**Kick-off: arc welding robot on a floor stand**

Integrators who build welding cells for frame and vehicle-part makers want a six-axis arc welding robot with a hollow wrist. It serves two tables, one on each side, over two shifts. The end customers' own fitters look after it with hand tools. We plan 4,000 a year.

What it must do:
- Reach 1,440 mm from the swing axis to the wrist centre, with 12 kg on the flange.
- Carry a load moment of 20 N m about the roll and bend axes, and 10 N m about the flange axis.
- Move at 200°/s or more on the three main axes and 400°/s on the wrist axes.
- Swing through at least 300°, and turn the torch through at least 360°.
- Bring the wire tip back within 0.1 mm.
- Let a fitter find every axis's zero again without measuring instruments.

What it must fit:
- Torch hose package, 32 mm in diameter, through forearm and wrist.
- Torch mounts made for a 62 mm spigot 5 mm high, eight M4 on a 56 mm circle and a 4 mm pin. No welding current may reach the arm.
- Customers' risers: four M16 on a 260 mm square and two 12 mm dowels. Our stand puts that face 720 mm above the floor, and its floor fixing stays within 550 mm square.
- Our existing cabinet: 200 V drives, 1.5 kVA.
- Customers' equipment at the elbow, which needs 17 signal cores and air at 5 bar through G3/8 ports.

Limits:
- 280 kg at most, with stand and torch.
- IP54, among spatter and grinding dust.
- ISO 10218-1. The swing axis needs an end stop that holds at full speed and full load.

We are machine builders. Only our long-bed mill takes long workpieces, and our tumbler takes nothing over 300 mm.

## Design

**Spending 1,440 mm on three links**

The reach can be split in many ways. I set the shoulder 155 mm ahead of the swing axis, make the lower arm 615 mm, and put the wrist centre 640 mm ahead of the elbow and 200 mm above it. Stretched, that is 155 + 615 + √(640² + 200²) = 1,440.5 mm. A 614 mm arm would fall 0.5 mm short.

The alternative is a shoulder on the swing axis. The links would then be 155 mm longer together, and the payload alone would add 12 × 9.81 × 0.155 = 18 N m at the shoulder.

**Holding the stretched arm without a balancer**

Gravity on the level arm is the steady load case. With estimated link masses, the shoulder carries (19 × 0.3 + 21 × 0.7 + 11 × 1.1 + 12 × 1.45) × 9.81 ≈ 490 N m. A 7.2 N m motor through 105 to 1 at 0.85 efficiency gives 640 N m. A spring balancer would relieve the motor, but it adds a wearing part for the fitter, so I leave it out.

The margin is 150 N m, which 15 kg at one metre would use up. The large castings above the shoulder are therefore aluminium.

The elbow needs (21 × 0.1 + 11 × 0.5 + 12 × 0.85) × 9.81 ≈ 175 N m. A 4 N m motor and 101 to 1 give more than the reducer's 300 N m rating.

All three main axes use cycloidal reducers with their own angular-contact bearings. The lower arm can then hang on one side, without a second fork leg. At 4,600 rpm the motors allow 263°/s on swing and shoulder and 273°/s at the elbow. I rate them at 260, 230 and 260°/s.

The arm is bolted to the shoulder reducer by nine M10 screws on a 98 mm circle. At 48 kN each and 0.12 friction they hold 9 × 48,000 × 0.12 × 0.049 = 2,500 N m, against a 1,600 N m peak. A bare 16 mm head over an 11 mm hole would press on the aluminium with 450 MPa. A 23 mm conical washer brings that to 150 MPa.

**A hose through the wrist**

The bore is 50 mm, which leaves 9 mm round a centred hose for bending and twisting.

The usual way to drive a wrist from behind the elbow is nested tubes. Here the hose's guide tube is already 55 mm across and fills the roll unit's 57 mm bore. Two more tubes would need a larger roll unit than the present 128 mm one. So the bend and flange motors, 40 mm square, lie crosswise in the forearm above the hose, and each drives a belt in one cheek.

- **Roll:** 0.95 N m through an 84:34 belt gives 2.35 N m. Two input seals may take 0.7. The 30 to 1 strain wave unit at 0.7 efficiency leaves 34.6 N m, or 33 N m behind the output seals. Top speed is 6,000 rpm / 74 = 486°/s.
- **Bend:** 0.48 × 1.5 × 50 × 0.7 = 25 N m, at up to 480°/s.
- **Flange:** a strain wave unit with this bore would be about the size of the roll unit, 128 mm, and the wrist head is 124 mm wide. A belt, a bevel pair and a 98:17 spur pair fit instead. They give 37 to 1 and 0.48 × 37 × 0.85 = 15 N m.

**Play at the wire tip**

The gear train on the flange axis has play, which a strain wave unit would avoid. The spur pair is set to 0.04 mm by an eccentric sleeve and the bevel pair to 0.03 mm by shims. At the flange that makes 4.7 arc minutes. The contact tip ends about 42 mm off the axis and 15 mm of free wire adds 9 mm, so the wire tip can move 0.07 mm. Wave springs take the play out of the small bearings.

**Stand and castings**

The column is a 200 × 8 mm square tube. Stress is trivial and stiffness decides. The tilting peak is 1,600 N m at the shoulder plus about 1,700 N of weight and inertia × 0.155 m, or 1,900 N m. Without counting the four ribs, it turns the tube's top by 0.00017 rad, or 0.2 mm at full reach. A 150 mm tube would give 0.6 mm. The top plate is faced after welding, because welding pulls it out of flat.

At 4,000 a year, dies pay for aluminium shapes with a simple outside, and sand suits the iron and the deeply cored ones:
- **Base:** grey iron, sand cast.
- **Turret:** ductile iron, sand cast. Its neck is estimated to swing by up to 150 MPa at peak torque, too much for grey iron.
- **Elbow casing and fork:** aluminium A356 in sand, round cores.
- **Lower arm, wrist and flange housings:** A356 in gravity dies.
- **Hood, rear cover and side covers:** A380, die cast.

Sand castings carry 2.5 mm of stock on most machined faces, and most cast walls have 1.5° of draft or more. Flat covers and brackets are laser cut. Those over 300 mm do not fit the tumbler, so their edges are broken on the mill. The wrist's shafts, ring gear and tool flange are turned from 42CrMo4; seats are ground and the spur teeth hardened.

**Cables past the moving joints**

The swing motor stands on its own axis. The harness therefore cannot go up the middle. It lies as a rolling loop in the ring-shaped room between the base's pillar and drum, nearly 60 mm wide. An offset motor with a hollow reducer would free the centre but needs another gear stage.

The harness then climbs the outer side of the lower arm under a guard. The wrist motors' leads lie in two loose turns round the roll shaft, which absorb its ±150°. The 17 cores and an 8 × 5 mm air hose end at the elbow. The torch hose leaves behind the elbow and rests on a saddle on the lower arm.

An insulating laminate adapter separates torch and flange. No screw or pin crosses it, and at least 3 mm lie between the metal on its two sides.

**Ends of travel**

A full-speed swing carries an estimated 665 J. A rigid stop would pass that shock into the castings. I use a bolted steel finger that bends. Its 28 × 20 mm root yields at 20 × 28² / 4 × 355 / 45 = 31 kN with the load at the dog's outer edge, so it needs about 21 mm of travel. It is replaced afterwards.

Shoulder and elbow have polyurethane buffers, 25 mm across and 10 mm thick, for slow overruns only.

**Building and servicing it**

Base and turret are joined upside down and set on the stand. Arm, elbow, roll unit, fork and wrist follow. The wrist's spur gears are set on the bench; the bevel pinion enters later, with the right-hand pivot. The fork's two upper root screws are reached through plugged holes. Belts go on slack and are tensioned by sliding the motor plates.

Glands, lids and bushes are divided or slit, so the harness goes in with most of its plugs on. Swing, shoulder and elbow are zeroed with a 6 mm pin, the wrist axes with a gauge in 4 mm notches.

**Check against the brief**

- Reach: met, 1,440.5 mm.
- 12 kg: met by calculation for a still arm. The shoulder uses 490 of 640 N m, the elbow 175 of 300. The mean torque of a working cycle, accelerations included, has yet to be worked out.
- Load moments: met by calculation. Ratings are 33, 25 and 15 N m; the wrist's own weight takes about 1.5 N m of the bend axis. What the hose's stiffness takes is to be tested.
- Speeds: met; the slowest are 230°/s and 470°/s.
- Swing and torch turn: met, 340° and 420°.
- Wire tip within 0.1 mm: to be tested. The flange gears can use 0.07 mm of it. What the other five axes lose must first be added up against the 0.03 mm left; if it is more, the gears need less play.
- Zeroing without instruments: met.
- Hose: met, 32 mm in a 50 mm bore. Torch mount: met, 62 × 5 mm spigot, eight M4 on 56 mm, 4 mm pin. Riser pattern: met, four M16 on 260 mm, two 12 mm dowels, 720 mm up. Floor plate: met, 480 mm.
- Insulation: met in layout; to be tested with metal dust on it.
- 200 V: met. 1.5 kVA: to be tested. Motor ratings add up to 4.45 kW, so it can hold only as a cycle average. That average, and the peaks the cabinet bears, are still to be calculated.
- Cores and air: met, 17 cores and a G3/8 union at the elbow.
- Mass: 245 kg estimated, to be weighed.
- IP54: to be tested.
- Two shifts: life not shown. It needs a calculation for reducers, bearings and belts, and flexing tests for harness and hose.
- Upkeep with hand tools: provided for by grease nipples, socket screws and sliding motor plates; a fitter has to try it.
- Swing stop: to be tested; the 665 J leave out the motor's own inertia and torque. Before that, the finger's travel must be recalculated with both. Its four M10 screws grip with 4 × 48 × 0.12 = 23 kN, less than the finger's 31 kN, so their shear must be checked too.
- Safe end of a full-speed overrun at shoulder and elbow: missed, see the first weak spot.
- The rest of ISO 10218-1: to be assessed together with the cabinet.

Weak spots, of which I accept all but the first:
- The shoulder and elbow buffers do not take a full-speed overrun, about 383 J at the shoulder. Controller limits and brakes must act first, and before release both joints need either safety-rated axis limits in the cabinet or stops that absorb such an overrun, the motors' inertia and torque included. For the limits, it has to be settled whether the existing cabinet can monitor both axes, and how far they run on while braking. For stops, their travel has to be worked out, and the load that their lugs on turret, arm and elbow casing can bear. The model has neither remedy yet, only the buffers for slow overruns.
- The hose limits the roll and flange ranges.
- Bending the wrist turns the flange slightly, which the controller must correct.
- The main reducers are built to order.

design.py (build123d, millimetres) builds the pieces and their assembly, and ends with product, the parts list, where each made piece names the folder of its shop programs. Its other words: bodies: what moves as one, the first standing still; joins: how the copies of a body hold; joints: a tree, each at 0 in the pose drawn; couples: gears, screws, belts and cables; cables: drawn only; order: each copy with the way it comes from, and how far; show: about six seconds of the product at work; stands: false if it is held, hung or bolted down; mounted: what a wall, door or bench holds; yearly: how many are made in a year; spec: the ratings, loads, sizes and flows of such a product; drives: what moves each axis; tools: tool points with their payload; unit: two parts of one bought reducer or screw; harnesses: wires and cables with their ends, holds and runs, cut to length. Part 1 of 5:

FILE: design.py
"""Six-axis hollow-wrist arc welding robot, 1440 reach, 12 kg, on its pedestal, with torch and hose saddle."""

import functools
import math
from collections import namedtuple

from build123d import *


# Every link has its own frame: X forward, Y to the robot's left, Z up in the home pose.
X, Y, Z = Vector(1, 0, 0), Vector(0, 1, 0), Vector(0, 0, 1)
UP = (Align.CENTER, Align.CENTER, Align.MIN)
DOWN = (Align.CENTER, Align.CENTER, Align.MAX)

# ---------------------------------------------------------------- axes
PEDESTAL_H = 720
SHOULDER_X, SHOULDER_Z = 155, 450
LOWER_ARM_L = 615
ROLL_Z = 200
FOREARM_L = 640
FLANGE_X = 100
HOLLOW_D = 50
HOSE_MOUTH = 1.5  # radius of the edges over which the hose enters axes R and T
POSE = {"S": -102, "L": -10, "U": -31, "R": 24, "B": -41, "T": -62}  # from home; U and B count upward
LIMITS = {"S": (-170, 170), "L": (-90, 155), "U": (-85, 155), "R": (-150, 150), "B": (-135, 90), "T": (-210, 210)}
SPEEDS = {"S": 260, "L": 230, "U": 260, "R": 470, "B": 470, "T": 700}

BASE = Pos(0, 0, PEDESTAL_H) * Rot(0, 0, -90)
TURRET = BASE * Rot(0, 0, POSE["S"])
ARM = TURRET * Pos(SHOULDER_X, 0, SHOULDER_Z) * Rot(0, POSE["L"], 0)
CASING = ARM * Pos(0, 0, LOWER_ARM_L) * Rot(0, -POSE["U"], 0)
FORK = CASING * Pos(FOREARM_L, 0, ROLL_Z) * Rot(POSE["R"], 0, 0)
WRIST = FORK * Rot(0, -POSE["B"], 0)
TOOL = WRIST * Rot(POSE["T"], 0, 0)

# ---------------------------------------------------------------- shop sizes
STOCK = 2.5  # on cast faces that are machined
DRAFT = 1.5
LEAD = 0.5  # lead-in chamfers
EDGE_BREAK = 0.3  # on cut edges that a hand meets: milled on large pieces, tumbled on small ones
SLIP = 0.04  # comes off a pilot
PRESS = {8: 0.018, 62: 0.05, 72: 0.03}  # interference, by diameter
SNUG, EASY = 0.005, 0.02  # a ball bearing is tight on one ring only: the interference of small inner rings, and the play of the other ring
NIP = 0.1  # left open beside a clamped bearing ring, and filled with sealant
PITCH = {3: 0.5, 4: 0.7, 5: 0.8, 6: 1, 8: 1.25, 10: 1.5, 12: 1.5, 16: 2}
CLEAR = {3: 3.4, 4: 4.5, 5: 5.5, 6: 6.6, 8: 9, 10: 11, 16: 18}
SINK = {3: 6, 4: 8, 5: 9.5, 6: 11, 10: 18}  # counterbores for cap screws
CORD, GROOVE_W, GROOVE_H = 2, 2.7, 1.5  # O-rings in face grooves
KEYS = {8: (2, 1.2), 10: (3, 1.8), 14: (5, 3)}  # DIN 6885, by shaft: the key's width and height, and its depth in the shaft
END_WASHERS = {3: (3.2, 12, 1), 4: (4.3, 14, 1.5), 5: (5.3, 18, 1.5)}  # under the screw in a shaft's end
DRAW = 0.3  # a shaft ends this far inside its hub, so that the end screw clamps
# Every axis is mastered in the home pose: S, L and U by a pin through two reamed holes, R, B and T by a gauge laid in two notches.
HOME_PIN, HOME_NOTCH = 6, 4
MARK_L, MARK_W, MARK_T, MARK_SCREWS = 28, 12, 2, 16  # the bright plates by which the home pose is found by eye

# ---------------------------------------------------------------- modelling aids
# Machined features. at and spots lie on the finished face, and way points out of the metal.
Seat = namedtuple("Seat", "at way d depth cored above island", defaults=(0, 0, STOCK + 1, 0))  # a bore, or a round facing
Facing = namedtuple("Facing", "at way wide high corner above", defaults=(25, STOCK + 1))
Holes = namedtuple("Holes", "spots way d depth thread sink reamed above", defaults=(0, None, False, 0))


def plane_at(at, way):
    """A sketch plane that looks along way."""
    way = Vector(way).normalized()
    across = Y if abs(way.X) > 0.5 else X
    return Plane(at, x_dir=across - way * across.dot(way), z_dir=way)


def place(at, way):
    return Location(plane_at(at, way))


def side_plane(y):
    """For outlines in (X, Z); it looks to the robot's right."""
    return Plane.XZ.offset(-y)


def polar(radius, angle):
    return radius * math.cos(math.radians(angle)), radius * math.sin(math.radians(angle))


def circle_of(at, way, pcd, count, start=0):
    return [plane_at(at, way).from_local_coords(polar(pcd / 2, start + 360 * k / count)) for k in range(count)]


def grid_of(at, way, wide, high):
    return [plane_at(at, way).from_local_coords((u * wide / 2, v * high / 2)) for u, v in ((1, 1), (-1, 1), (-1, -1), (1, -1))]


def tapped(spots, way, size, thread, above=0):
    """Blind tapped holes, drilled three pitches deeper."""
    return Holes(spots, way, size, thread + 3 * PITCH[size], thread, above=above)


def tapped_through(spots, way, size, wall, above=0):
    return Holes(spots, way, size, wall, wall, above=above)


def reamed(spots, way, d, depth, above=0):
    return Holes(spots, way, d, depth, reamed=True, above=above)


def notch(at, way, wide, high, depth):
    """A narrow slot with round ends; at lies on its floor."""
    return Facing(at, way, wide, high, min(wide, high) / 2, depth + 1)


def keyway(shaft, start, length):
    """In a shaft along z, on its +x side."""
    width, depth = KEYS[shaft]
    return notch((shaft / 2 - depth, 0, start + length / 2), X, width, length, depth)


def key_in(seat):
    return cutters(seat._replace(above=seat.wide))[0]


def key_reach(shaft):
    """From the axis to the floor of a hub's keyway."""
    return shaft / 2 + KEYS[shaft][0] - KEYS[shaft][1] + 0.2


def hub_keyway(shaft):
    return Solid.extrude(outline(oblong(0, -KEYS[shaft][0] / 2, key_reach(shaft), KEYS[shaft][0] / 2, 0), Plane.XY.offset(-100)), Z * 200)


def pressed(d):
    return d + PRESS[d]


def oblong(x0, y0, x1, y1, radius):
    return [(x1, y1, radius), (x0, y1, radius), (x0, y0, radius), (x1, y0, radius)]


def sector(inner, outer, start, end, radius):
    """An outline with two radial sides."""
    return [(*polar(r, angle), radius) for r, angle in ((inner, start), (outer, start), (outer, end), (inner, end))]


def corner_ways(corners):
    """For each corner (x, y, radius) of a counterclockwise outline: its point, radius, the ways in and out, and the turn."""
    points = [Vector(c[0], c[1]) for c in corners]
    for k, point in enumerate(points):
        into, out = (point - points[k - 1]).normalized(), (points[(k + 1) % len(points)] - point).normalized()
        yield point, corners[k][2], into, out, math.atan2(into.cross(out).Z, into.dot(out))


def grown(corners, by):
    """The same outline, larger all round."""
    moved = []
    for point, radius, into, out, turn in corner_ways(corners):
        point += (into + out).cross(Z) * (by / (1 + into.dot(out)))
        moved.append((point.X, point.Y, radius and max(radius + math.copysign(1, turn) * by, 1.5)))
    return moved


def outline(corners, plane=Plane.XY):
    """A sketch of straight lines and corner radii."""
    edges, ends = [], []
    for point, radius, into, out, turn in corner_ways(corners):
        reach = radius * math.tan(abs(turn) / 2)
        ends.append((point - into * reach, point + out * reach))
        if radius:
            edges.append(Edge.make_tangent_arc(ends[-1][0], into, ends[-1][1]))
    edges += [Edge.make_line(a[1], b[0]) for a, b in zip(ends, ends[1:] + ends[:1]) if (a[1] - b[0]).length > 1e-6]
    face = Face(Wire.combine(edges)[0])
    return plane * (face if face.normal_at().Z > 0 else -face)


def tiers(corners, plane, levels):
    """A drafted body: the outline at each (height, growth) above the plane."""
    return Solid.make_loft([outline(grown(corners, by), plane.offset(h)).outer_wire() for h, by in levels], ruled=True)


def slope(height, angle=DRAFT):
    return abs(height) * math.tan(math.radians(angle))


def pad(corners, plane, depth, angle=DRAFT):
    """A cast pad with its top on the plane, which widens toward its root."""
    return tiers(corners, plane, [(0, 0), (-depth, slope(depth, angle))])


def pocket(corners, plane, depth, angle=DRAFT):
    """A cast pocket with its mouth on the plane, which narrows toward its floor."""
    return tiers(corners, plane, [(0, 0), (-depth, -slope(depth, angle))])


def boss(at, way, d, depth, angle=2 * DRAFT):
    """A round pad with its top at at; with a negative angle, a cored hole."""
    return Solid.make_cone(d / 2, d / 2 + depth * math.tan(math.radians(angle)), depth, plane_at(at, -way))


def rod(at, way, d, length):
    return Solid.make_cylinder(d / 2, length, plane_at(at, way))


def flowing(rows, section, count=16):
    """A smooth body through rows of sizes, on curves that never overshoot them; section draws one row."""
    rates = [[(v - u) / (b[0] - a[0]) for u, v in zip(a, b)] for a, b in zip(rows, rows[1:])]
    slopes = [rates[0], *([2 * p * q / (p + q) if p * q > 0 else 0 for p, q in zip(a, b)] for a, b in zip(rates, rates[1:])), rates[-1]]
    wires = []
    for i in range(count):
        s = rows[0][0] + i * (rows[-1][0] - rows[0][0]) / (count - 1)
        k = max(j for j in range(len(rows) - 1) if rows[j][0] <= s)
        h = rows[k + 1][0] - rows[k][0]
        t = (s - rows[k][0]) / h
        sizes = [(1 + 2 * t) * (1 - t) ** 2 * a + t * (1 - t) ** 2 * h * p + t * t * (3 - 2 * t) * b + t * t * (t - 1) * h * q
                 for a, b, p, q in zip(rows[k], rows[k + 1], slopes[k], slopes[k + 1])]
        wires.append(section(*sizes).outer_wire())
    return Solid.make_loft(wires)


def stepped(start, outside, bore=(), lead=LEAD):
    """The half section (radius, z) of a turned piece from its steps (diameter, up to z), with every edge chamfered."""
    def side(steps):
        return [p for (d, z), z0 in zip(steps, [start] + [s[1] for s in steps]) for p in ((d / 2, z0, 0), (d / 2, z, 0))]
    corners, section = side(outside) + side(bore or [(0, outside[-1][1])])[::-1], []
    for k, (point, _, into, out, turn) in enumerate(corner_ways(corners)):
        size = min(lead, *(0.4 * math.dist(corners[k], corners[j % len(corners)]) for j in (k - 1, k + 1)))
        section += [point - into * size, point + out * size] if turn > 0 and point.X > 0 and size else [point]
    return [(p.X, p.Y) for p in section]


def half_section(points):
    """The sketch of a turned piece, from (radius, z) or (radius, z, corner radius)."""
    return outline([(*p, 0)[:3] for p in points], Plane.XZ)


def spun(points, at, way):
    return place(at, way) * Solid.revolve(half_section(points), 360, Axis.Z)


def cutters(cut):
    """The metal that a facing, a seat or a pattern of holes takes away."""
    if isinstance(cut, Facing):
        sketch = outline(oblong(-cut.wide / 2, -cut.high / 2, cut.wide / 2, cut.high / 2, cut.corner), plane_at(cut.at, cut.way))
        return [Solid.extrude(sketch, cut.way * cut.above)]
    r = cut.d / 2
    if isinstance(cut, Seat):
        wall = [(r, -cut.depth), (r, -LEAD), (r + LEAD, 0), (0, 0)] if cut.depth else [(r, 0), (r, cut.above), (cut.island / 2, cut.above)]
        return [spun([(cut.island / 2, -cut.depth), *wall], cut.at, cut.way)]
    wall = [(r, -cut.depth)]
    if 0 < cut.thread < cut.depth:
        core = r - PITCH[cut.d] / 2
        wall = [(core, -cut.depth), (core, -cut.thread), (r, -cut.thread)]
    if cut.sink:
        wall += [(r, -cut.sink[1]), (cut.sink[0] / 2, -cut.sink[1])]
    section = [(0, -cut.depth), *wall, (wall[-1][0], cut.above), (0, cut.above)]
    return [spun(section, spot, cut.way) for spot in cut.spots]


def machine(features):
    """Cuts the features into the piece that is being built: faces first, then bores, then holes."""
    for kind in (Facing, Seat, Holes):
        if metal := [solid for cut in features if isinstance(cut, kind) for solid in cutters(cut)]:
            add(metal, mode=Mode.SUBTRACT)


def ring_groove(bore, z, way):
    """The face groove of an O-ring, in a face at z that looks along way."""
    middle = (bore + CORD) / 2
    return spun([(middle - GROOVE_W / 2, -GROOVE_H), (middle + GROOVE_W / 2, -GROOVE_H), (middle + GROOVE_W / 2, 0), (middle - GROOVE_W / 2, 0)], (0, 0, z), way)


def on_rim(corners, inset, spots):
    """The points of a rim's middle line that lie next to the spots."""
    line = outline(grown(corners, -inset)).outer_wire()
    return [(round(p.X, 1), round(p.Y, 1)) for p in (line.closest_points(Vector(*spot))[0] for spot in spots)]


def flat_plate(corners, thickness, holes=(), windows=()):
    """A piece cut from sheet; holes are (diameter, spots), windows are outlines."""
    with BuildPart() as plate:
        with BuildSketch():
            add(outline(corners))
            for d, spots in holes:
                with Locations(*[tuple(spot)[:2] for spot in spots]):
                    Circle(d / 2, mode=Mode.SUBTRACT)
            for window in windows:
                add(outline(window), mode=Mode.SUBTRACT)
        extrude(amount=thickness)
    return plate.part


def slots(spots, size, travel=3):
    """Slots along x for screws of that size."""
    r = CLEAR[size] / 2
    return [oblong(p.X - r - travel / 2, p.Y - r, p.X + r + travel / 2, p.Y + r, r) for p in spots]


ORIGIN = (0, 0, 0)
MARK_HOLES = circle_of(ORIGIN, Z, MARK_SCREWS, 2)


def mark_threads(*seats):
    return tapped([seat.from_local_coords(hole) for seat in seats for hole in MARK_HOLES], seats[0].z_dir, 3, 7)


def make_mark_plate():
    return flat_plate(oblong(-MARK_L / 2, -MARK_W / 2, MARK_L / 2, MARK_W / 2, 1), MARK_T, [(CLEAR[3], MARK_HOLES)])


# ================================================================ pedestal
PLATE_T = 20
FLOOR_PLATE_W, ANCHOR_PITCH = 480, 190
COLUMN_W, COLUMN_WALL, COLUMN_R = 200, 8, 16
TOP_PLATE_T = PLATE_T - 1  # faced after welding
COLUMN_L = PEDESTAL_H - PLATE_T - TOP_PLATE_T
RIB_W, RIB_T = 35, 8
VENT_D = 30
FOOT_W, FOOT_R, FOOT_BOLTS = 300, 20, 260
ANCHORS = [(i * ANCHOR_PITCH, j * ANCHOR_PITCH) for i in (-1, 0, 1) for j in (-1, 0, 1) if i or j]
ANCHOR_H, WASHER_T = 58, 3
FOOT_DOWELS, FOOT_DOWEL_D, FOOT_DOWEL_L = [(132, -100), (-100, 132)], 12, 30
FIXTURE_HOLES = Holes(grid_of(Z * PLATE_T, Z, 56, 56), Z, CLEAR[6], PLATE_T)  # hold both plates on the mill; inside the column
TOP_PLATE_CUTS = {
    **{f"robot's seat, side {k + 1}": Facing((*polar(105, 90 * k), TOP_PLATE_T), Z, *(120, FOOT_W + 30)[::(-1) ** k], above=2) for k in range(4)},
    "fixture holes": FIXTURE_HOLES,
    "foot screws": tapped_through(grid_of(Z * TOP_PLATE_T, Z, FOOT_BOLTS, FOOT_BOLTS), Z, 16, TOP_PLATE_T),
    "dowel holes": reamed([(x, y, TOP_PLATE_T) for x, y in FOOT_DOWELS], Z, FOOT_DOWEL_D, FOOT_DOWEL_L / 2 + 1),
}


def square(width, radius):
    return oblong(-width / 2, -width / 2, width / 2, width / 2, radius)


def floor_plate_blank():
    return flat_plate(square(FLOOR_PLATE_W, 5), PLATE_T, [(PLATE_T, ANCHORS), (VENT_D, [ORIGIN])])


def make_floor_plate():
    with BuildPart() as plate:
        add(floor_plate_blank())
        machine([FIXTURE_HOLES])
    return plate.part


def top_plate_blank():
    return flat_plate(square(FOOT_W, 8), PLATE_T, [(VENT_D, [ORIGIN])])


def make_top_plate():
    with BuildPart() as plate:
        add(top_plate_blank())
        machine(TOP_PLATE_CUTS.values())
    return plate.part


def make_column():
    with BuildPart() as column:
        with BuildSketch():
            RectangleRounded(COLUMN_W, COLUMN_W, COLUMN_R)
            RectangleRounded(COLUMN_W - 2 * COLUMN_WALL, COLUMN_W - 2 * COLUMN_WALL, COLUMN_R - COLUMN_WALL, mode=Mode.SUBTRACT)
        extrude(amount=COLUMN_L)
    return column.part


def make_rib():
    with BuildPart() as rib:
        Box(RIB_W, RIB_T, COLUMN_L, align=UP)
    return rib.part


# ================================================================ main drives, axes S, L and U
# A drive's frame starts on the motor's flange face, and z runs toward the reducer's output. Reducers
Frame = namedtuple("Frame", "od pilot pcd screw ring out out_pcd out_count")
LARGE = Frame(176, 144, 160, 8, 145, 128, 98, 9)
SMALL = Frame(140, 110, 126, 6, 114, 96, 70, 6)
CASE_SCREWS, CASE_START = 12, 15
CASE_BACK, CASE_SEAT, CASE_FLANGE, CASE_FRONT, OUTPUT_FACE = 36, 55, 77, 100, 105
OUTPUT_PILOT, OUTPUT_WALL, OUTPUT_RING = 3, 18, 44
HUB_WASHER = (10.5, 23, 2.5)  # spreads a hub screw's 48 kN to 150 MPa on the aluminium arm
SERVO_W, SERVO_PILOT, SERVO_PCD, SERVO_FLANGE, SERVO_RING = 130, 110, 145, 12, 114
SERVO_LONG, SERVO_SHORT = 148, 136
SERVO_BRAKE_D, SERVO_BRAKE_L, SERVO_CAP_W, SERVO_CAP_L = 118, 42, 72, 36
SERVO_SHAFT_D, SERVO_SHAFT_L, SERVO_KEY = 22, 40, 6
SERVO_SOCKET, SOCKET_THREAD, PLUG_OUTLET = Vector(SERVO_W / 2 + 3, 0, -45), (17, 6), Vector(24, 0, 18)
INPUT_GEAR_END, INPUT_SCREW_Z = 60, 54
MOTOR_FACE_Y, MOTOR_FACE_Z = 15, 195
HUB_FACE_Y = MOTOR_FACE_Y - OUTPUT_FACE + OUTPUT_PILOT
S_AT, L_AT, U_AT = Vector(0, 0, MOTOR_FACE_Z), Vector(SHOULDER_X, MOTOR_FACE_Y, SHOULDER_Z), Vector(0, MOTOR_FACE_Y, 0)
S_DRIVE = TURRET * Location(Plane(S_AT, x_dir=Y, z_dir=-Z))
L_DRIVE = TURRET * Location(Plane(L_AT, x_dir=-X, z_dir=-Y))
U_DRIVE = CASING * Location(Plane(U_AT, x_dir=Z, z_dir=-Y))


def drive_seats(name, at, way, frame):
    """What a housing gives a main drive: the motor's seat at at, which looks along way, and the reducer's behind it."""
    seat = at - way * CASE_SEAT
    cored = SERVO_PILOT - 2 * STOCK
    return {
        f"{name} motor pilot": Seat(at, way, SERVO_PILOT, CASE_BACK - 2, cored),
        f"{name} motor screws": tapped(circle_of(at, way, SERVO_PCD, 4, 45), way, 8, 15),
        f"{name} reducer face": Seat(seat, -way, frame.od + 10, 0, frame.pilot - 2 * STOCK),
        f"{name} reducer pilot": Seat(seat, -way, frame.pilot, CASE_SEAT - CASE_BACK + 2, cored, 0),
        f"{name} reducer screws": tapped(circle_of(seat, -way, frame.pcd, CASE_SCREWS, CASE_START), -way, frame.screw, 15),
    }


def drive_core(at, way, frame):
    """The cored way through a main drive's seats."""
    motor, reducer, step = SERVO_PILOT / 2 - STOCK, frame.pilot / 2 - STOCK, 2 - CASE_BACK - STOCK
    shoulder = [(reducer - 0.8, step, 3), (motor, step)] if reducer > motor else []
    return spun([(0, -CASE_SEAT - 5), (reducer, -CASE_SEAT - 5), *shoulder, (motor - 0.8, -MOTOR_FACE_Y), (motor, 5), (0, 5)], at, way)


def hub_seats(name, at, way, frame, face_d):
    """What a link gives a reducer's output: a pilot in the face at at, and a bolt ring with a grease vent behind it."""
    floor = Vector(at) - way * OUTPUT_PILOT
    return {
        f"{name} hub face": Seat(at, way, face_d),
        f"{name} hub pilot": Seat(at, way, frame.out, OUTPUT_PILOT, 0, 0),
        f"{name} hub screws": Holes(circle_of(floor, way, frame.out_pcd, frame.out_count), way, CLEAR[10], OUTPUT_WALL + STOCK),
        f"{name} grease vent": tapped_through([floor], way, 10, OUTPUT_WALL + STOCK),
        f"{name} screw face": Seat(floor - way * OUTPUT_WALL, -way, frame.out_pcd + HUB_WASHER[1] + 1),
    }


def shield_threads(length):
    return tapped(circle_of((0, 0, SERVO_CAP_L - length), Z, 102, 4, 45), -Z, 5, 14)


def stator_threads(length):
    return tapped(grid_of((0, 0, SERVO_CAP_L + SERVO_BRAKE_L - length), Z, 114, 72), -Z, 5, 14)


def make_main_servo(length):
    brake_z, cap_z = SERVO_CAP_L + SERVO_BRAKE_L - length, SERVO_CAP_L - length
    with BuildPart() as servo:
        extrude(outline(square(SERVO_W, 14)), -SERVO_FLANGE)
        Cylinder((SERVO_PILOT - SLIP) / 2, 5, align=UP)
        with BuildSketch(Plane.XY.offset(-SERVO_FLANGE)) as stator:  # relieved at the corners for the screws
            Rectangle(SERVO_W - 4, SERVO_W - 4)
            chamfer(stator.vertices(), 24)
            with PolarLocations(SERVO_PCD / 2, 4, 45):
                Circle(10, mode=Mode.SUBTRACT)
            with PolarLocations(SERVO_W / 2 - 2, 4), GridLocations(1, 12, 1, 6):  # cooling ribs
                Rectangle(6, 5, mode=Mode.SUBTRACT)
        extrude(amount=brake_z + SERVO_FLANGE)
        revolve(half_section([(0, cap_z - 8), (46, cap_z - 8, 3), (46, cap_z), (SERVO_BRAKE_D / 2, cap_z, 3), (SERVO_BRAKE_D / 2, brake_z), (0, brake_z)]), Axis.Z)
        with Locations((0, 0, brake_z)), PolarLocations(SERVO_BRAKE_D / 2, 24, 7.5):
            Box(8, 5, SERVO_BRAKE_L - 14, align=DOWN)
        with BuildSketch(Plane.XY.offset(cap_z)) as cap:  # encoder
            Rectangle(SERVO_CAP_W, SERVO_CAP_W)
            chamfer(cap.vertices(), 17)
        extrude(amount=-SERVO_CAP_L)
        chamfer(servo.edges().group_by(Axis.Z)[0], 2)
        with Locations(SERVO_SOCKET - X * 5):  # power socket
            Box(10, 28, 28)
        add(rod(SERVO_SOCKET, X, *SOCKET_THREAD))
        with Locations((SERVO_CAP_W / 2, 0, 14 - length)):  # encoder socket
            Box(12, 20, 18)
        machine([Holes(circle_of(ORIGIN, Z, SERVO_PCD, 4, 45), Z, CLEAR[8], SERVO_FLANGE), shield_threads(length), stator_threads(length)])
        add(ring_groove(SERVO_RING, 0, Z), mode=Mode.SUBTRACT)
        revolve(half_section(stepped(-96, [(20.1, -58), (71, -10), (30.1, 5)], lead=0)), Axis.Z, mode=Mode.SUBTRACT)
    return servo.part


def make_power_plug():
    with BuildPart() as plug:
        revolve(half_section(stepped(0, [(21, 9), (19, 27)], lead=1.5)), Axis.Z)
        add(rod(PLUG_OUTLET, -X, 14, PLUG_OUTLET.X))
        add(rod(ORIGIN, Z, SOCKET_THREAD[0], SOCKET_THREAD[1] + 1), mode=Mode.SUBTRACT)
    return plug.part


@functools.cache
def make_main_rotor():
    with BuildPart() as rotor:
        revolve(half_section(stepped(-95.9, [(20, -57), (70, -11), (30, 8), (SERVO_SHAFT_D - 0.02, SERVO_SHAFT_L)])), Axis.Z)
        with Locations((SERVO_SHAFT_D / 2 - 0.5, 0, 12)):
            Box(SERVO_KEY, SERVO_KEY, 24, align=UP)
        machine([ROTOR_THREAD])
    return rotor.part


@functools.cache
def make_input_gear():
    with BuildPart() as gear:
        revolve(half_section(stepped(8, [(36, 44), (24, INPUT_GEAR_END)], [(SERVO_SHAFT_D, SERVO_SHAFT_L + 1), (CLEAR[6], INPUT_SCREW_Z), (SINK[6], INPUT_GEAR_END)])), Axis.Z)
        with Locations((SERVO_SHAFT_D / 2, 0, 8)):
            Box(SERVO_KEY, SERVO_KEY + 0.02, 32, align=UP, mode=Mode.SUBTRACT)
        with BuildSketch(Plane.XY.offset(INPUT_GEAR_END)), PolarLocations(10.5, 14):  # tooth gaps
            Trapezoid(3.8, 3.6, 70, rotation=90)
        extrude(amount=-13, mode=Mode.SUBTRACT)
    return gear.part


ROTOR_THREAD = tapped([(0, 0, SERVO_SHAFT_L)], Z, 6, 14)


def output_threads(frame):
    return tapped(circle_of((0, 0, OUTPUT_FACE), Z, frame.out_pcd, frame.out_count), Z, 10, 20)


def make_reducer_case(frame):
    outside = [(frame.pilot - SLIP, CASE_SEAT), (frame.od, CASE_FLANGE), (frame.pilot, CASE_FRONT)]
    bore = [(frame.out + 0.06, CASE_SEAT), (frame.out - 10, CASE_FLANGE), (frame.out + 0.06, CASE_FRONT)]
    with BuildPart() as case:
        revolve(half_section(stepped(CASE_BACK, outside, bore)), Axis.Z)
        machine([Holes(circle_of((0, 0, CASE_FLANGE), Z, frame.pcd, CASE_SCREWS, CASE_START), Z, CLEAR[frame.screw], CASE_FLANGE - CASE_SEAT)])
        add(ring_groove(frame.ring, CASE_SEAT, -Z), mode=Mode.SUBTRACT)
    return case.part


def make_reducer_carrier(frame):
    """Carrier, cranks and cycloidal discs, between the two main bearings"""
    outside = [(frame.out - SLIP, CASE_SEAT - 0.05), (frame.out - 10.1, CASE_FLANGE + 0.05), (frame.out - SLIP, OUTPUT_FACE)]
    with BuildPart() as carrier:
        revolve(half_section(stepped(CASE_BACK + 1, outside, [(42, 46), (25, OUTPUT_FACE)])), Axis.Z)
        machine([output_threads(frame)])
        add(ring_groove(OUTPUT_RING, OUTPUT_FACE, Z), mode=Mode.SUBTRACT)
    return carrier.part


# ================================================================ base
FOOT_T = 25
DRUM_R, DRUM_STEP_Z, DRUM_TOP = 148, 162, 177
TROUGH_R, TROUGH_FLOOR, PILLAR_R = 137, 14, 75  # the ring-shaped room of the harness loop
PILLAR_TOP = MOTOR_FACE_Z - OUTPUT_FACE + OUTPUT_PILOT
PILLAR_ROOF = PILLAR_TOP - OUTPUT_PILOT - OUTPUT_WALL
BOX_X, BOX_W, BOX_H, BOX_WALL = -260, 216, 132, 12  # connector box
STOP_T, STOP_Z, STOP_BACK, STOP_ROOT, STOP_HALF = 20, 156, -259, -228, 90
STOP_SIDE = [(-152, 5, 2), (-183, 7.3, 30), (STOP_ROOT, 14, 8), (STOP_ROOT, STOP_HALF, 6), (STOP_BACK, STOP_HALF, 6)]
STOP_SCREWS = [Vector(-243, y, STOP_Z) for y in (-76, -40, 40, 76)]
STOP_HOLES = Holes([(x, y, STOP_T) for x, y, _ in STOP_SCREWS], Z, CLEAR[10], STOP_T, sink=(SINK[10], 10.5))
STOP_SEATS = [oblong(STOP_BACK + 2, low, STOP_ROOT + 2, high, 6) for low, high in ((-STOP_HALF, -26), (26, STOP_HALF))]
S_HOME, S_HOME_Z = Vector(-176, 92, 0), 147
# Grease enters through a pipe in the drum and the pillar's roof, under the reducer, and leaves above it
GREASE_WAY, GREASE_Z, GREASE_PIPE_D, GREASE_PIPE_L = Vector(polar(1, 260)), 83, 10, 72
GREASE_PIPE = BASE * Location(Plane(GREASE_WAY * (PILLAR_R + 2) + Z * GREASE_Z, x_dir=Z, z_dir=GREASE_WAY))
LOOP_R = 116
DUST_RING, DUST_RING_Z = (272, 284, 5), DRUM_TOP - 3  # bore, outside, height as squeezed
BASE_TIE_ANGLE, TURRET_TIE_ANGLE = 140, 135
BASE_TIE = Vector(*polar(LOOP_R, BASE_TIE_ANGLE), TROUGH_FLOOR)
EARTH_AT, EARTH_TERMINAL = Vector(-100, -26, 70), Vector(-198, -80, BOX_H + 6)  # bare spot faces, inside and outside
BOX_PLANE = Plane((BOX_X, 0, BOX_H / 2), x_dir=-Y, z_dir=-X)
BOX_SCREWS = [(u * (BOX_W / 2 - 16), v) for u in (-1, 0, 1) for v in (8 - BOX_H / 2, (BOX_H - BOX_WALL) / 2)]
BOX_MOUTH = oblong(BOX_WALL - BOX_W / 2, TROUGH_FLOOR + 1 - BOX_H / 2, BOX_W / 2 - BOX_WALL, BOX_H / 2 - BOX_WALL, 8)
BASE_CUTS = {
    "foot": Facing(((BOX_X + FOOT_W / 2) / 2, 0, 0), -Z, FOOT_W / 2 - BOX_X + 40, FOOT_W + 30),
    "foot holes": Holes(grid_of(ORIGIN, Z, FOOT_BOLTS, FOOT_BOLTS), -Z, CLEAR[16], FOOT_T),
    **{f"washer seat {k}": Seat(spot, Z, 32) for k, spot in enumerate(grid_of(Z * FOOT_T, Z, FOOT_BOLTS, FOOT_BOLTS), 1)},
    "dowel holes": reamed([(x, y, 0) for x, y in FOOT_DOWELS], -Z, FOOT_DOWEL_D, FOOT_T + 3),
    "tie mount": tapped_through([(BASE_TIE.X, BASE_TIE.Y, 0)], -Z, 5, TROUGH_FLOOR),
    "earth face": Seat(EARTH_AT, Z, 32),
    "earth terminal face": Seat(EARTH_TERMINAL, Z, 32),
    "earth screws": tapped([EARTH_AT, EARTH_TERMINAL], Z, 6, 11),
    "home pin hole": reamed([S_HOME + Z * S_HOME_Z], Z, HOME_PIN, 12),
    "stop face": Facing((STOP_SCREWS[0].X, 0, STOP_Z), Z, 50, 2 * STOP_HALF + 60),
    "stop screws": tapped(STOP_SCREWS, Z, 10, 23),
    "grease pipe hole": Holes([GREASE_WAY * DRUM_R + Z * GREASE_Z], GREASE_WAY, GREASE_PIPE_D + 0.2, 14, above=1),
    "grease way": Holes([GREASE_WAY * (PILLAR_R + 1) + Z * GREASE_Z], GREASE_WAY, 8, PILLAR_R - 1, 11),
    "drum rim": Seat((0, 0, DRUM_TOP), Z, 2 * DRUM_R + 4, 0, 2 * TROUGH_R - 6),
    "dust ring step": Seat((0, 0, DRUM_TOP), Z, DUST_RING[1], DRUM_TOP - DUST_RING_Z, 2 * TROUGH_R - 6, 0),
    **hub_seats("S", (0, 0, PILLAR_TOP), Z, LARGE, 2 * PILLAR_R + 8),
    "box face": Facing(BOX_PLANE.origin, -X, BOX_W + 40, BOX_H + 40, above=8),
    "box screws": tapped([BOX_PLANE.from_local_coords(p) for p in BOX_SCREWS], -X, 5, 10),
}


@functools.cache
def base_casting():
    top, pillar = DRUM_TOP + STOCK, PILLAR_TOP + STOCK
    with BuildPart() as base:
        add(pad(square(FOOT_W - 1, FOOT_R), Plane.XY.offset(FOOT_T + 1.6), FOOT_T + 1.6 + STOCK))
        fillet(base.edges().group_by(Axis.Z)[-1], 3)
        revolve(half_section([(0, 1), (DRUM_R + 1.2, 1), (DRUM_R - 1.5, DRUM_STEP_Z, 1), (DRUM_R - 3, DRUM_STEP_Z + 2), (DRUM_R - 3.5, top), (0, top)]), Axis.Z)
        foot = BOX_W / 2 + slope(BOX_H, 1.2)
        extrude(outline([(foot, -STOCK, 0), (BOX_W / 2, BOX_H, 5), (-BOX_W / 2, BOX_H, 5), (-foot, -STOCK, 0)], Plane.YZ.offset(BOX_X - STOCK)), -BOX_X - PILLAR_R)
        add([pad(seat, Plane.XY.offset(STOP_Z + STOCK), STOP_Z + STOCK - BOX_H + 1) for seat in STOP_SEATS])
        add([boss(S_HOME + Z * S_HOME_Z, Z, 18, S_HOME_Z - BOX_H + 1), boss(EARTH_TERMINAL + Z * STOCK, Z, 22, 10)])
        add(spun([(0, -STOCK), (PILLAR_R - 8, -STOCK), (PILLAR_R - 11, PILLAR_ROOF - STOCK, 4), (0, PILLAR_ROOF - STOCK)], ORIGIN, Z), mode=Mode.SUBTRACT)
        revolve(half_section([(0, pillar), (PILLAR_R, pillar), (PILLAR_R + 4, TROUGH_FLOOR, 6), (TROUGH_R, TROUGH_FLOOR, 5), (TROUGH_R - 3, top + 1), (0, top + 1)]), Axis.Z, mode=Mode.SUBTRACT)
        extrude(outline(BOX_MOUTH, BOX_PLANE.offset(8)), BOX_X + PILLAR_R + 3, mode=Mode.SUBTRACT)
        add(boss(EARTH_AT + Z * STOCK, Z, 20, EARTH_AT.Z - TROUGH_FLOOR + 4, DRAFT))
    return base.part


def make_base():
    with BuildPart() as base:
        add(base_casting())
        machine(BASE_CUTS.values())
    return base.part


def swing_stop_blank():
    return flat_plate([*STOP_SIDE, *((x, -y, r) for x, y, r in STOP_SIDE[::-1])], STOP_T)


def make_swing_stop():
    with BuildPart() as stop:
        add(swing_stop_blank())
        machine([STOP_HOLES])
    return stop.part


# Connector plate with its sockets, encoder board and battery
SHEET_T, PANEL_T, GASKET_T, GASKET_HOLE = 3, 4, 1, 5.5
GASKET_GAP = 0.8 * GASKET_T  # squeezed by a fifth
CONNECTOR_PLATE = oblong(-BOX_W / 2, 0.5 - BOX_H / 2, BOX_W / 2, BOX_H / 2, 6)
PANEL = BASE * Location(BOX_PLANE.offset(GASKET_GAP))
MAIN_SOCKET_AT, MAIN_SOCKET_W, MAIN_SOCKET_H = (-62, 1.5), 35, 82  # cut-out and screws of the heavy-duty housing 16B
MAIN_SOCKET_SCREWS = tapped_through(grid_of((*MAIN_SOCKET_AT, PANEL_T), Z, 32, 103), Z, 4, PANEL_T)
USER_SOCKET_AT, AIR_INLET_AT = (-18, 22), (-18, -24)
USER_SOCKET_D, AIR_UNION_D = 25, 20
BOARD_W, BOARD_H, BOARD_T, BOARD_AT, BOARD_STAND = 88, 62, 1.6, (48, 18), 10
BOARD_HOLES = grid_of(ORIGIN, Z, BOARD_W - 9, BOARD_H - 9)
BOARD = PANEL * Pos(*BOARD_AT, -BOARD_STAND) * Rot(0, 180, 0)
BOARD_POSTS = [Vector(*BOARD_AT) + p for p in BOARD_HOLES]
BATTERY_AT, BATTERY_L, BATTERY_W = (48, -34), 56, 20
BATTERY_SCREWS = tapped_through([(BATTERY_AT[0] + u * (BATTERY_L / 2 + 6), BATTERY_AT[1], PANEL_T) for u in (-1, 1)], Z, 4, PANEL_T)


def connector_plate_blank():
    x, y = MAIN_SOCKET_AT
    holes = [(CLEAR[5], BOX_SCREWS), (USER_SOCKET_D + 0.4, [USER_SOCKET_AT]), (AIR_UNION_D + 0.4, [AIR_INLET_AT]), (CLEAR[3], BOARD_POSTS)]
    return flat_plate(CONNECTOR_PLATE, PANEL_T, holes, [oblong(x - MAIN_SOCKET_W / 2, y - MAIN_SOCKET_H / 2, x + MAIN_SOCKET_W / 2, y + MAIN_SOCKET_H / 2, 2)])


def make_connector_plate():
    with BuildPart() as plate:
        add(connector_plate_blank())
        machine([MAIN_SOCKET_SCREWS, BATTERY_SCREWS])
    return plate.part


def make_connector_gasket():
    return flat_plate(CONNECTOR_PLATE, GASKET_T, [(GASKET_HOLE, BOX_SCREWS)], [BOX_MOUTH])


def make_main_socket():
    """Heavy-duty bulkhead housing with its insert and locking lever."""
    with BuildPart() as socket:
        extrude(outline(oblong(-21.5, -56.5, 21.5, 56.5, 4)), 4)
        extrude(outline(oblong(-21, -46.5, 21, 46.5, 5)), 29)
        Box(MAIN_SOCKET_W - 1, MAIN_SOCKET_H - 4, 12, align=DOWN)
        with Locations((0, 0, 29)):
            Box(MAIN_SOCKET_W, MAIN_SOCKET_H + 3, 12, align=DOWN, mode=Mode.SUBTRACT)
        with Locations((-23, 0, 20)):
            Box(6, 70, 10)
        machine([Holes([p - Vector(*MAIN_SOCKET_AT, PANEL_T) for p in MAIN_SOCKET_SCREWS.spots], -Z, CLEAR[4], 4)])
    return socket.part


def make_bulkhead(thread, height, length, *bores):
    """A round socket or union: a hexagon on the panel, a thread through it."""
    with BuildPart() as fitting:
        with BuildSketch():
            RegularPolygon(thread / 2 + 2, 6, major_radius=False)
        extrude(amount=5)
        revolve(half_section(stepped(-length, [(thread, 0), (thread + 2, height)], lead=1)), Axis.Z)
        add([rod((0, 0, height), -Z, *bore) for bore in bores], mode=Mode.SUBTRACT)
    return fitting.part


# Flange glands: two halves close round the finished harness, two cross screws squeeze them on it, and four screws hold the flange. Nothing turns
GLAND_W, GLAND_T, GLAND_BODY, GLAND_H, GLAND_BORE, GLAND_SCREWS = 42, 5, 23, 24, 16.5, 32
GLAND_CLAMP_X, GLAND_CLAMP_Z = 14, 16
GLAND_CLAMP = Holes([(GLAND_CLAMP_X, -GLAND_BODY / 2, GLAND_CLAMP_Z)], -Y, CLEAR[4], GLAND_BODY / 2, sink=(SINK[4], 4))
GLAND_INSERT = tapped_through([(-GLAND_CLAMP_X, 0, GLAND_CLAMP_Z)], Y, 4, GLAND_BODY / 2)


def gland_screws(at, way):
    return grid_of(at, way, GLAND_SCREWS, GLAND_SCREWS)


def make_gland_half():
    with BuildPart() as half:
        extrude(outline(square(GLAND_W, 5)), GLAND_T)
        with BuildSketch():
            RectangleRounded(GLAND_W - 2, GLAND_BODY, 2)
        extrude(amount=GLAND_H)
        Cylinder(GLAND_BORE / 2, GLAND_H, align=UP, mode=Mode.SUBTRACT)
        chamfer(half.edges().group_by(Axis.Z)[-1], 1)
        split(bisect_by=Plane.XZ)
        machine([GLAND_CLAMP, GLAND_INSERT, Holes(gland_screws(Z * GLAND_T, Z), Z, CLEAR[4], GLAND_T)])
    return half.part


def make_nut(thread, flats, height):
    with BuildPart() as nut:
        with BuildSketch():
            RegularPolygon(flats / 2, 6, major_radius=False)
            Circle(thread / 2, mode=Mode.SUBTRACT)
        extrude(amount=height)
    return nut.part


def make_encoder_board():
    return flat_plate(oblong(-BOARD_W / 2, -BOARD_H / 2, BOARD_W / 2, BOARD_H / 2, 0), BOARD_T, [(3.2, BOARD_HOLES)])


def make_battery():
    with BuildPart() as pack:
        Box(BATTERY_L, BATTERY_W, BATTERY_W, align=UP)
        fillet(pack.edges().filter_by(Axis.X).group_by(Axis.Z)[-1], 7)
        Box(BATTERY_L + 24, 12, 2, align=UP)
        machine([Holes([(p[0] - BATTERY_AT[0], 0, 2) for p in BATTERY_SCREWS.spots], Z, CLEAR[4], 2)])
    return pack.part


# ================================================================ turret
TUB_BOTTOM, TUB_FLOOR, TUB_RIM, TUB_WALL, TUB_DRAFT, BACK_LEAN = 180, 191, 265, 10, 2, 16
TUB_LEFT, TUB_RIGHT, WELL_BACK, WELL_RIGHT = 150, -228, -88, -82
NECK_RIGHT, NECK_BACK, NECK_INSIDE, NECK_LEAN = -56, 81, -20, 6
CABLE_BOX = [(-143, TUB_LEFT, 14), (-150, 85, 20), (-200, 48, 50), (-212, -50, 100), (-174, -152, 14), (10, -152, 40), (90, TUB_RIGHT, 30)]
WELL_EDGE = [(WELL_BACK, WELL_RIGHT, 22), (WELL_BACK, 52, 20), (-52, 86, 10)]
COVER_FRONT = 172
TURRET_ROWS = [(TUB_BOTTOM, 154), (220, 160), (TUB_RIM, COVER_FRONT), (350, 202), (SHOULDER_Z - 25, 234)]  # height, front
WING_BLEND, WING_TAPER = 30, 4  # under the motor, the wing's edge sweeps up into the shoulder ring, and its wall thickens inward at this angle
WING_EDGE = [(TUB_LEFT + 20, 228, 0), (TUB_LEFT + 20, 600, 0), (5, 600, 0), (5, 380, WING_BLEND), (60, 356, 150), (120, 305, 120)]  # cut away, in (Y, Z)
RING_R, RING_LEFT = 88, 4
FRONT_LUG = [(186, -22, 14), (186, 40, 60), (146, 148, 16), (90, 140, 4), (90, -22, 4)]
REAR_LUG = [(-130, 132, 4), (-172, 124, 8), (-190, 81, 6), (-130, 81, 4)]
SIDE_PADS, SIDE_PAD_HOLES, SIDE_PAD_Y = (57, -31), (199, 243), 153
HARNESS_SLOT = [(-99, 44, 10), (-124, 44, 12), (-134, 0, 90), (-122, -52, 12), (-99, -52, 10)]
TRACK_Z = DUST_RING_Z + DUST_RING[2]
TURRET_TIES = [Vector(*polar(LOOP_R, TURRET_TIE_ANGLE), TUB_BOTTOM), Vector(-45, -117, TUB_FLOOR)]
TUB_DRAINS = [(-112, 118), (-160, -20), (-120, -115), (100, -190), (120, -115)]  # they also hold the casting on its fixture
DOG_FACES, OVERTRAVEL = (109, 125), 2  # the lower arm's stop dog, in degrees from X toward Z
BUFFER_D, BUFFER_H, BUFFER_STUD, BUFFER_R, BUFFER_Y = 25, 10, 10, 113, -64
BUFFER_LUG = [(-15, 0, 2), (-15, -70, 8), (15, -50, 12), (15, 0, 2)]  # outward, and along the buffer
BUFFER_SEATS = [Pos(SHOULDER_X, BUFFER_Y, SHOULDER_Z) * Rot(0, limit + way * OVERTRAVEL - face, 0) * place((BUFFER_R, 0, -way * BUFFER_H), Z * way)
                for limit, face, way in zip(LIMITS["L"], DOG_FACES[::-1], (-1, 1))]
CORNER_BOLT = Vector(-165, -139, TUB_RIM)
STOP_DOG, STOP_DOG_Z, STOP_PAD_T, STOP_PAD_H = sector(154, 183, -5.5, 5.5, 3), 160, 5, 23  # meets the base's stop half a degree past each limit
L_HOME_R, L_HOME_ANGLE = 112, -68
L_HOME = side_plane(0).from_local_coords(polar(L_HOME_R, L_HOME_ANGLE))
REAR_LUG_Z, REAR_LUG_T = 194, 11
RING_LUG_X, RING_LUG_Y, RING_LUG_Z, RING_LUG_W = 107, -31, 556, 34  # on the shoulder ring, beside the lower arm's dog
S_MARK, L_MARK = plane_at((-161, 111, REAR_LUG_Z), Z), plane_at((RING_LUG_X, RING_LUG_Y, RING_LUG_Z), Z)
RIM_TAB = Vector(-26, 139, TUB_RIM + 13)


def cable_box(z):
    """Its back leans out toward the rim."""
    return [(x + (x < -170) * (TUB_RIM - z) * math.tan(math.radians(BACK_LEAN)), y, r) for x, y, r in CABLE_BOX]


def cable_room(z, front):
    return [*cable_box(z), (front, TUB_RIGHT, 22), (front, WELL_RIGHT, 14), *WELL_EDGE, (WELL_EDGE[-1][0], TUB_LEFT, 14)]


TURRET_COVER = cable_room(TUB_RIM, COVER_FRONT)
TURRET_COVER_SCREWS = on_rim(TURRET_COVER, 6.3, [(-62, 146), (-135, 150), (-185, 58), (-210, -40), (-192, -100), (-90, 0), (-84, -78), (-40, -152), (30, -84), (95, -228), (138, -228), (170, -200), (170, -100)])

TURRET_CUTS = {
    "S motor face": Facing(S_AT, Z, SERVO_W + 22, SERVO_W + 22, 50),
    **drive_seats("S", S_AT, Z, LARGE),
    "S grease outlet": Holes([S_AT - X * 70], Z, 6, CASE_BACK - 1, 8),
    "cover face, back": Facing((-135, 0, TUB_RIM), Z, 190, 350),
    "cover face, side": Facing((50, -163, TUB_RIM), Z, 290, 166),
    "cover screws": tapped([(*p, TUB_RIM) for p in TURRET_COVER_SCREWS], Z, 5, 8),
    "corner bolt": tapped([CORNER_BOLT], Z, 8, 14),
    "L grease inlet": Holes([(SHOULDER_X, -10, SHOULDER_Z + RING_R + 2)], Z, 6, 37, 8),
    "L motor face": Facing(L_AT, Y, SERVO_W + 14, SERVO_W + 14, 10),
    **drive_seats("L", L_AT, Y, LARGE),
    "side pads": Facing((sum(SIDE_PADS) / 2, SIDE_PAD_Y, sum(SIDE_PAD_HOLES) / 2), Y, 140, 100),
    "side pad holes": tapped_through([(x, SIDE_PAD_Y, z) for x in SIDE_PADS for z in SIDE_PAD_HOLES], Y, 10, 18),
    "tie mounts": tapped_through([(p.X, p.Y, TUB_BOTTOM) for p in TURRET_TIES], -Z, 5, TUB_FLOOR - TUB_BOTTOM),
    "dust ring track": Seat(Z * TRACK_Z, -Z, DUST_RING[1] + 14, 0, DUST_RING[0] - 4, island=DUST_RING[0] - 14),
    "stop pad screws": tapped([(x, 0, STOP_DOG_Z) for x in (162, 175)], -Z, 4, 9),
    "S home pin hole": reamed([S_HOME + Z * (TUB_BOTTOM + 3)], -Z, HOME_PIN, 13),
    "L home pin hole": reamed([L_HOME + Vector(SHOULDER_X, BUFFER_Y - BUFFER_D / 2, SHOULDER_Z)], -Y, HOME_PIN, 12),
    "S mark screws": tapped_through([spot - Z * REAR_LUG_T for spot in mark_threads(S_MARK).spots], -Z, 3, REAR_LUG_T),
    "L mark screws": mark_threads(L_MARK),
    "ring lug hole": Holes([L_MARK.origin + Vector(0, -MARK_W / 2, -15)], -Y, 8, MARK_W + 1, above=1),
    "ring holes": tapped([(SHOULDER_X + x, RING_LEFT, SHOULDER_Z + 73) for x in (-21, 21)], Y, 5, 10),
    "rim tab hole": tapped([RIM_TAB], Z, 6, 10),
    **{f"buffer {k}": tapped([seat.position], Plane(seat).z_dir, 8, BUFFER_STUD + 2) for k, seat in enumerate(BUFFER_SEATS, 1)},
    "drains": Holes([(x, y, TUB_BOTTOM) for x, y in TUB_DRAINS], -Z, CLEAR[6], TUB_FLOOR - TUB_BOTTOM),
}


def tub_level(z, corners):
    return outline(grown(corners, (z - TUB_RIM) * math.tan(math.radians(TUB_DRAFT))), Plane.XY.offset(z))


def tub_section(z, front):
    return tub_level(z, [(front, TUB_LEFT, 100), *cable_box(z), (front, TUB_RIGHT, 22)])


def well_section(z, front):
    inside = NECK_INSIDE + slope(z - TUB_FLOOR, NECK_LEAN)
    front -= slope(max(z - TUB_RIM, 0), WING_TAPER)
    return tub_level(z, [(front - TUB_WALL, TUB_LEFT - TUB_WALL, 90), (WELL_EDGE[-1][0], TUB_LEFT - TUB_WALL, 10), *WELL_EDGE[::-1],
                         (NECK_BACK, WELL_RIGHT, 14), (NECK_BACK, inside, 12), (front - TUB_WALL, inside, 12)])


def room_section(z, front):
    corners = grown(cable_room(z, front), -TUB_WALL)
    corners[4] = (*corners[4][:2], 55)  # leaves metal for the corner bolt
    return tub_level(z, corners)


def stop_dog(z):
    return pad(STOP_DOG, plane_at(Z * z, -Z), TUB_BOTTOM - STOP_DOG_Z + 1)


def make_stop_pad():
    """A cup over the turret's stop dog."""
    with BuildPart() as cup:
        add(pad(grown(STOP_DOG, STOP_PAD_T), plane_at(ORIGIN, -Z), STOP_PAD_H))
        fillet(cup.edges().group_by(Axis.Z)[0], 1.5)
        add(stop_dog(STOP_PAD_T), mode=Mode.SUBTRACT)
        add([rod((x, y, 0), Z, CLEAR[4], STOP_PAD_T) for x, y, _ in TURRET_CUTS["stop pad screws"].spots], mode=Mode.SUBTRACT)
    return cup.part


@functools.cache
def turret_casting():
    rim, seat_y = TUB_RIM + STOCK, MOTOR_FACE_Y - CASE_SEAT - STOCK
    with BuildPart() as turret:
        # the tub, whose front flares up into the neck and its wing
        add(flowing(TURRET_ROWS, tub_section, 8))
        extrude(outline([(-300, rim, 0), (-12, rim, 3), (-8, 252, 3), (NECK_BACK - 36, 252, 20), (NECK_BACK - 3, 300, 60), (NECK_BACK + 3, 600, 0), (-300, 600, 0)], side_plane(200)), 200 - WELL_RIGHT - 8, mode=Mode.SUBTRACT)
        extrude(outline([(-300, rim, 0), (NECK_RIGHT, rim, 6), (seat_y + 2, 350, 100), (seat_y + 9, 600, 0), (-300, 600, 0)], Plane.YZ), 300, both=True, mode=Mode.SUBTRACT)
        extrude(outline(WING_EDGE, Plane.YZ), 300, mode=Mode.SUBTRACT)
        lug = pad(FRONT_LUG, Plane.XY.offset(214), 22, 4)
        add(lug.fillet(3, lug.edges().group_by(Axis.Z)[-1]))
        add([stop_dog(STOP_DOG_Z), pad(oblong(140, -24, 186, 24, 13), plane_at(Z * TUB_BOTTOM, -Z), 14)])
        add(pad(REAR_LUG, Plane.XY.offset(REAR_LUG_Z), REAR_LUG_T))
        add(flowing([(TUB_FLOOR, TURRET_ROWS[0][1] + 1), *TURRET_ROWS[1:], (SHOULDER_Z, 244)], well_section, 8), mode=Mode.SUBTRACT)
        loft([room_section(TUB_FLOOR, TURRET_ROWS[0][1]), room_section(rim + 1, COVER_FRONT)], ruled=True, mode=Mode.SUBTRACT)
        add(pocket(HARNESS_SLOT, Plane.XY.offset(TUB_FLOOR + 1), 14), mode=Mode.SUBTRACT)
        add(pad(oblong(NECK_BACK + 13, WELL_RIGHT - 20, 140, NECK_RIGHT - 2, 8), Plane.XY.offset(TUB_RIM - 14), TUB_RIM - 14 - TUB_FLOOR), mode=Mode.SUBTRACT)  # cores out the neck's foot
        # seats of the first drive
        seat_z = MOTOR_FACE_Z - CASE_SEAT - STOCK
        add(spun([(0, seat_z), (LARGE.od / 2 + 1, seat_z), (LARGE.od / 2 + 3, TUB_BOTTOM, 5), (LARGE.od / 2 + 9, TUB_BOTTOM), (0, TUB_BOTTOM + 4)], ORIGIN, Z))
        add(pad([(65, 65, 24), (-75, 65, 24), (-75, -75, 36), (65, -75, 24)], Plane.XY.offset(MOTOR_FACE_Z + STOCK), 10))
        add(drive_core(S_AT, Z, LARGE), mode=Mode.SUBTRACT)
        inner, outer = DUST_RING[0] / 2 - 0.5, DUST_RING[1] / 2 + 2
        revolve(half_section([(inner, TRACK_Z - STOCK), (outer, TRACK_Z - STOCK), (outer + 0.5, TUB_BOTTOM + 1), (inner - 0.5, TUB_BOTTOM + 1)]), Axis.Z)
        # shoulder ring
        add(spun([(0, seat_y), (RING_R + 1, seat_y), (RING_R, RING_LEFT, 8), (0, RING_LEFT)], (SHOULDER_X, 0, SHOULDER_Z), Y))
        add(pad(square(SERVO_W + 2, 18), plane_at(L_AT + Y * STOCK, Y), 24))
        add(boss((SHOULDER_X, -10, SHOULDER_Z + RING_R + 2), Z, 16, 8))
        add(pad(oblong(-RING_LUG_W / 2, -MARK_W / 2, RING_LUG_W / 2, MARK_W / 2, 2), L_MARK, 56))
        add(drive_core(L_AT, Y, LARGE), mode=Mode.SUBTRACT)
        add([Solid.extrude(Pos(0, -BUFFER_D / 2, 0) * seat * outline(BUFFER_LUG, Plane.XZ), Y * 50) for seat in BUFFER_SEATS])
        for x in SIDE_PADS:
            add(pad(oblong(x - 11, SIDE_PAD_HOLES[0] - 13, x + 11, SIDE_PAD_HOLES[1] + 11, 10), side_plane(SIDE_PAD_Y + STOCK), -13))
        add(pad(oblong(SIDE_PADS[1], SIDE_PAD_HOLES[0] - 12, SIDE_PADS[0], SIDE_PAD_HOLES[1] + 4, 0), side_plane(SIDE_PAD_Y - 2), -8))  # the panel between them
        add(pad(oblong(-11, -7, 11, 7, 3), plane_at(RIM_TAB, Z), 22))
    return turret.part


def make_turret():
    with BuildPart() as turret:
        add(turret_casting())
        machine(TURRET_CUTS.values())
    return turret.part


HARNESS_Y = -192  # the plane of the harness beside the lower arm
HARNESS_WAY_D, BUSH_D = 28, 20
TURRET_GLAND = Vector(128, HARNESS_Y, TUB_RIM + SHEET_T)
HOOD_AT, HOOD_W, HOOD_L, HOOD_H, HOOD_WALL = Vector(-96, 105, TUB_RIM + SHEET_T), 52, 54, 46, 3
HOOD_EARS = [(-HOOD_W / 2 - 7, v * 14, 0) for v in (-1, 1)]
HOOD_SCREWS = tapped_through([(HOOD_AT.X + x, HOOD_AT.Y + y, SHEET_T) for x, y, _ in HOOD_EARS], Z, 3, SHEET_T)
HOOD_OUTLET = Vector(HOOD_W / 2, 0, 18)
HOOD_CUTS = {"ear holes": Holes(HOOD_EARS, -Z, CLEAR[3], HOOD_WALL),
             "outlet": notch(HOOD_OUTLET - Vector(5, 0, BUSH_D / 2), X, BUSH_D, 2 * BUSH_D, 5)}  # open below, so that the hood goes on over the leads
PLUG_WAY_D, SEAM = 44, 0.4  # the motors' plugs pass through the cover
GLAND_THREADS = {side: tapped_through([p - Z * TUB_RIM for p in gland_screws(TURRET_GLAND, Z) if side * (p.X - TURRET_GLAND.X) > 0], Z, 4, SHEET_T) for side in (1, -1)}
HATCH_AT, HATCH = Vector(-120, -112, SHEET_T), oblong(-30, -20, 30, 20, 4)  # over the harness's fork
HATCH_HOLES = grid_of(ORIGIN, Z, 48, 28)
HATCH_SCREWS = tapped_through([HATCH_AT + hole for hole in HATCH_HOLES], Z, 4, SHEET_T)


def turret_lid(side):
    """The lid parts through the gland's hole, and closes round the finished harness."""
    holes = [(CLEAR[5], TURRET_COVER_SCREWS), (CLEAR[8], [CORNER_BOLT]), (HARNESS_WAY_D, [TURRET_GLAND]), (PLUG_WAY_D, [HOOD_AT])]
    with BuildPart() as lid:
        add(flat_plate(TURRET_COVER, SHEET_T, holes, [[(HATCH_AT.X + x, HATCH_AT.Y + y, 6) for x, y, _ in grown(HATCH, -10)]]))
        split(bisect_by=plane_at(TURRET_GLAND + X * side * SEAM / 2, X * side))
    return lid.part


def turret_cover_blank():
    return turret_lid(-1)


def gland_plate_blank():
    return turret_lid(1)


def make_gland_plate():
    with BuildPart() as plate:
        add(gland_plate_blank())
        machine([GLAND_THREADS[1]])
    return plate.part


def make_turret_hatch():
    return flat_plate(HATCH, SHEET_T, [(CLEAR[4], HATCH_HOLES)])


def make_turret_cover():
    with BuildPart() as cover:
        add(turret_cover_blank())
        machine([HOOD_SCREWS, HATCH_SCREWS, GLAND_THREADS[-1]])
    return cover.part


def hood_body(wall=0):
    body = pocket(oblong(wall - HOOD_W / 2, wall - HOOD_L / 2, HOOD_W / 2 - wall, HOOD_L / 2 - wall, 0), Plane.XY, wall - HOOD_H, 2)
    body = body.fillet(16 - wall, body.edges().filter_by(Axis.Y).group_by(Axis.Z)[-1])
    ends = [edge for face in body.faces() if abs(face.normal_at().Y) > 0.9 for edge in face.edges() if edge.center().Z > 1]
    return body.fillet(4.5 - wall, ends)


def hood_casting():
    with BuildPart() as hood:
        add(hood_body())
        add(pad(oblong(HOOD_EARS[0][0] - 6, -20, -HOOD_W / 2 + 2, 20, 2), Plane.XY.offset(HOOD_WALL), HOOD_WALL, 3))
        add(hood_body(HOOD_WALL), mode=Mode.SUBTRACT)
    return hood.part


def make_cable_hood():
    with BuildPart() as hood:
        add(hood_casting())
        machine(HOOD_CUTS.values())
    return hood.part


def make_hood_bush():
    """z = 0 is the hood's outer face."""
    def arch(r, z):
        return outline([(r, r, r), (-r, r, r), (-r, -HOOD_OUTLET.Z, 0), (r, -HOOD_OUTLET.Z, 0)], Plane.XY.offset(z))
    with BuildPart() as bush:
        extrude(arch(BUSH_D / 2 + 0.2, 0), -6)
        extrude([arch(BUSH_D / 2 + 2.5, z) for z in (0, -6.2)], 2)
        Cylinder(5, 20, mode=Mode.SUBTRACT)
    return bush.part


# ================================================================ lower arm
ARM_PARTING, ARM_WALL, ARM_FACE = -122, 8, -108
ARM_ROWS = [  # height, back, front, outer side, inner side
    (0, -90, 90, -144, -93), (60, -94, 67, -152, -96), (118, -95, 31, -162, -103), (171, -95, 12, -168, ARM_FACE), (233, -95, 6, -169, ARM_FACE),
    (340, -95, 5, -169, ARM_FACE), (418, -88, 12, -168, ARM_FACE), (500, -72, 36, -158, -103), (565, -65, 53, -148, -96), (LOWER_ARM_L, -55, 55, -140, -93)]
ARM_HUBS = [(0, 93, 76, -150), (LOWER_ARM_L, 59, 48, -146)]  # height, radius, radius of the well for the screws, outer side
ARM_OPENINGS, ARM_OPENING_D = [(-44, 228), (-41, 410)], 52
# Along both openings the inner wall is three times as thick, and beside each the arm's edges are solid. Both run out gently; the core passes between the edges.
ARM_BAND, ARM_BAND_T, ARM_BAND_LEAN = oblong(-110, ARM_OPENINGS[0][1] - 35, 80, ARM_OPENINGS[1][1] + 45, 0), 24, 70
ARM_SOLID_EDGE = [(20, 22, 30), (20, -22, 30), (95, -145, 0), (95, 145, 0)]  # from the opening's middle
ARM_SPARE_HOLES = [(-9, 298), (-17, 285), (-17, 266), (-9, 253), (-71, 306), (-81, 297), (-71, 285), (-71, 266), (-81, 253), (-12, 196)]
DOG_Y = BUFFER_Y + 10
DOG = [(*polar(radius, DOG_FACES[face]), 3) for radius, face in ((100, 0), (137, 0), (148, 1), (100, 1))]
ELBOW_DOG_FACES = (243, 265)  # the same at the elbow
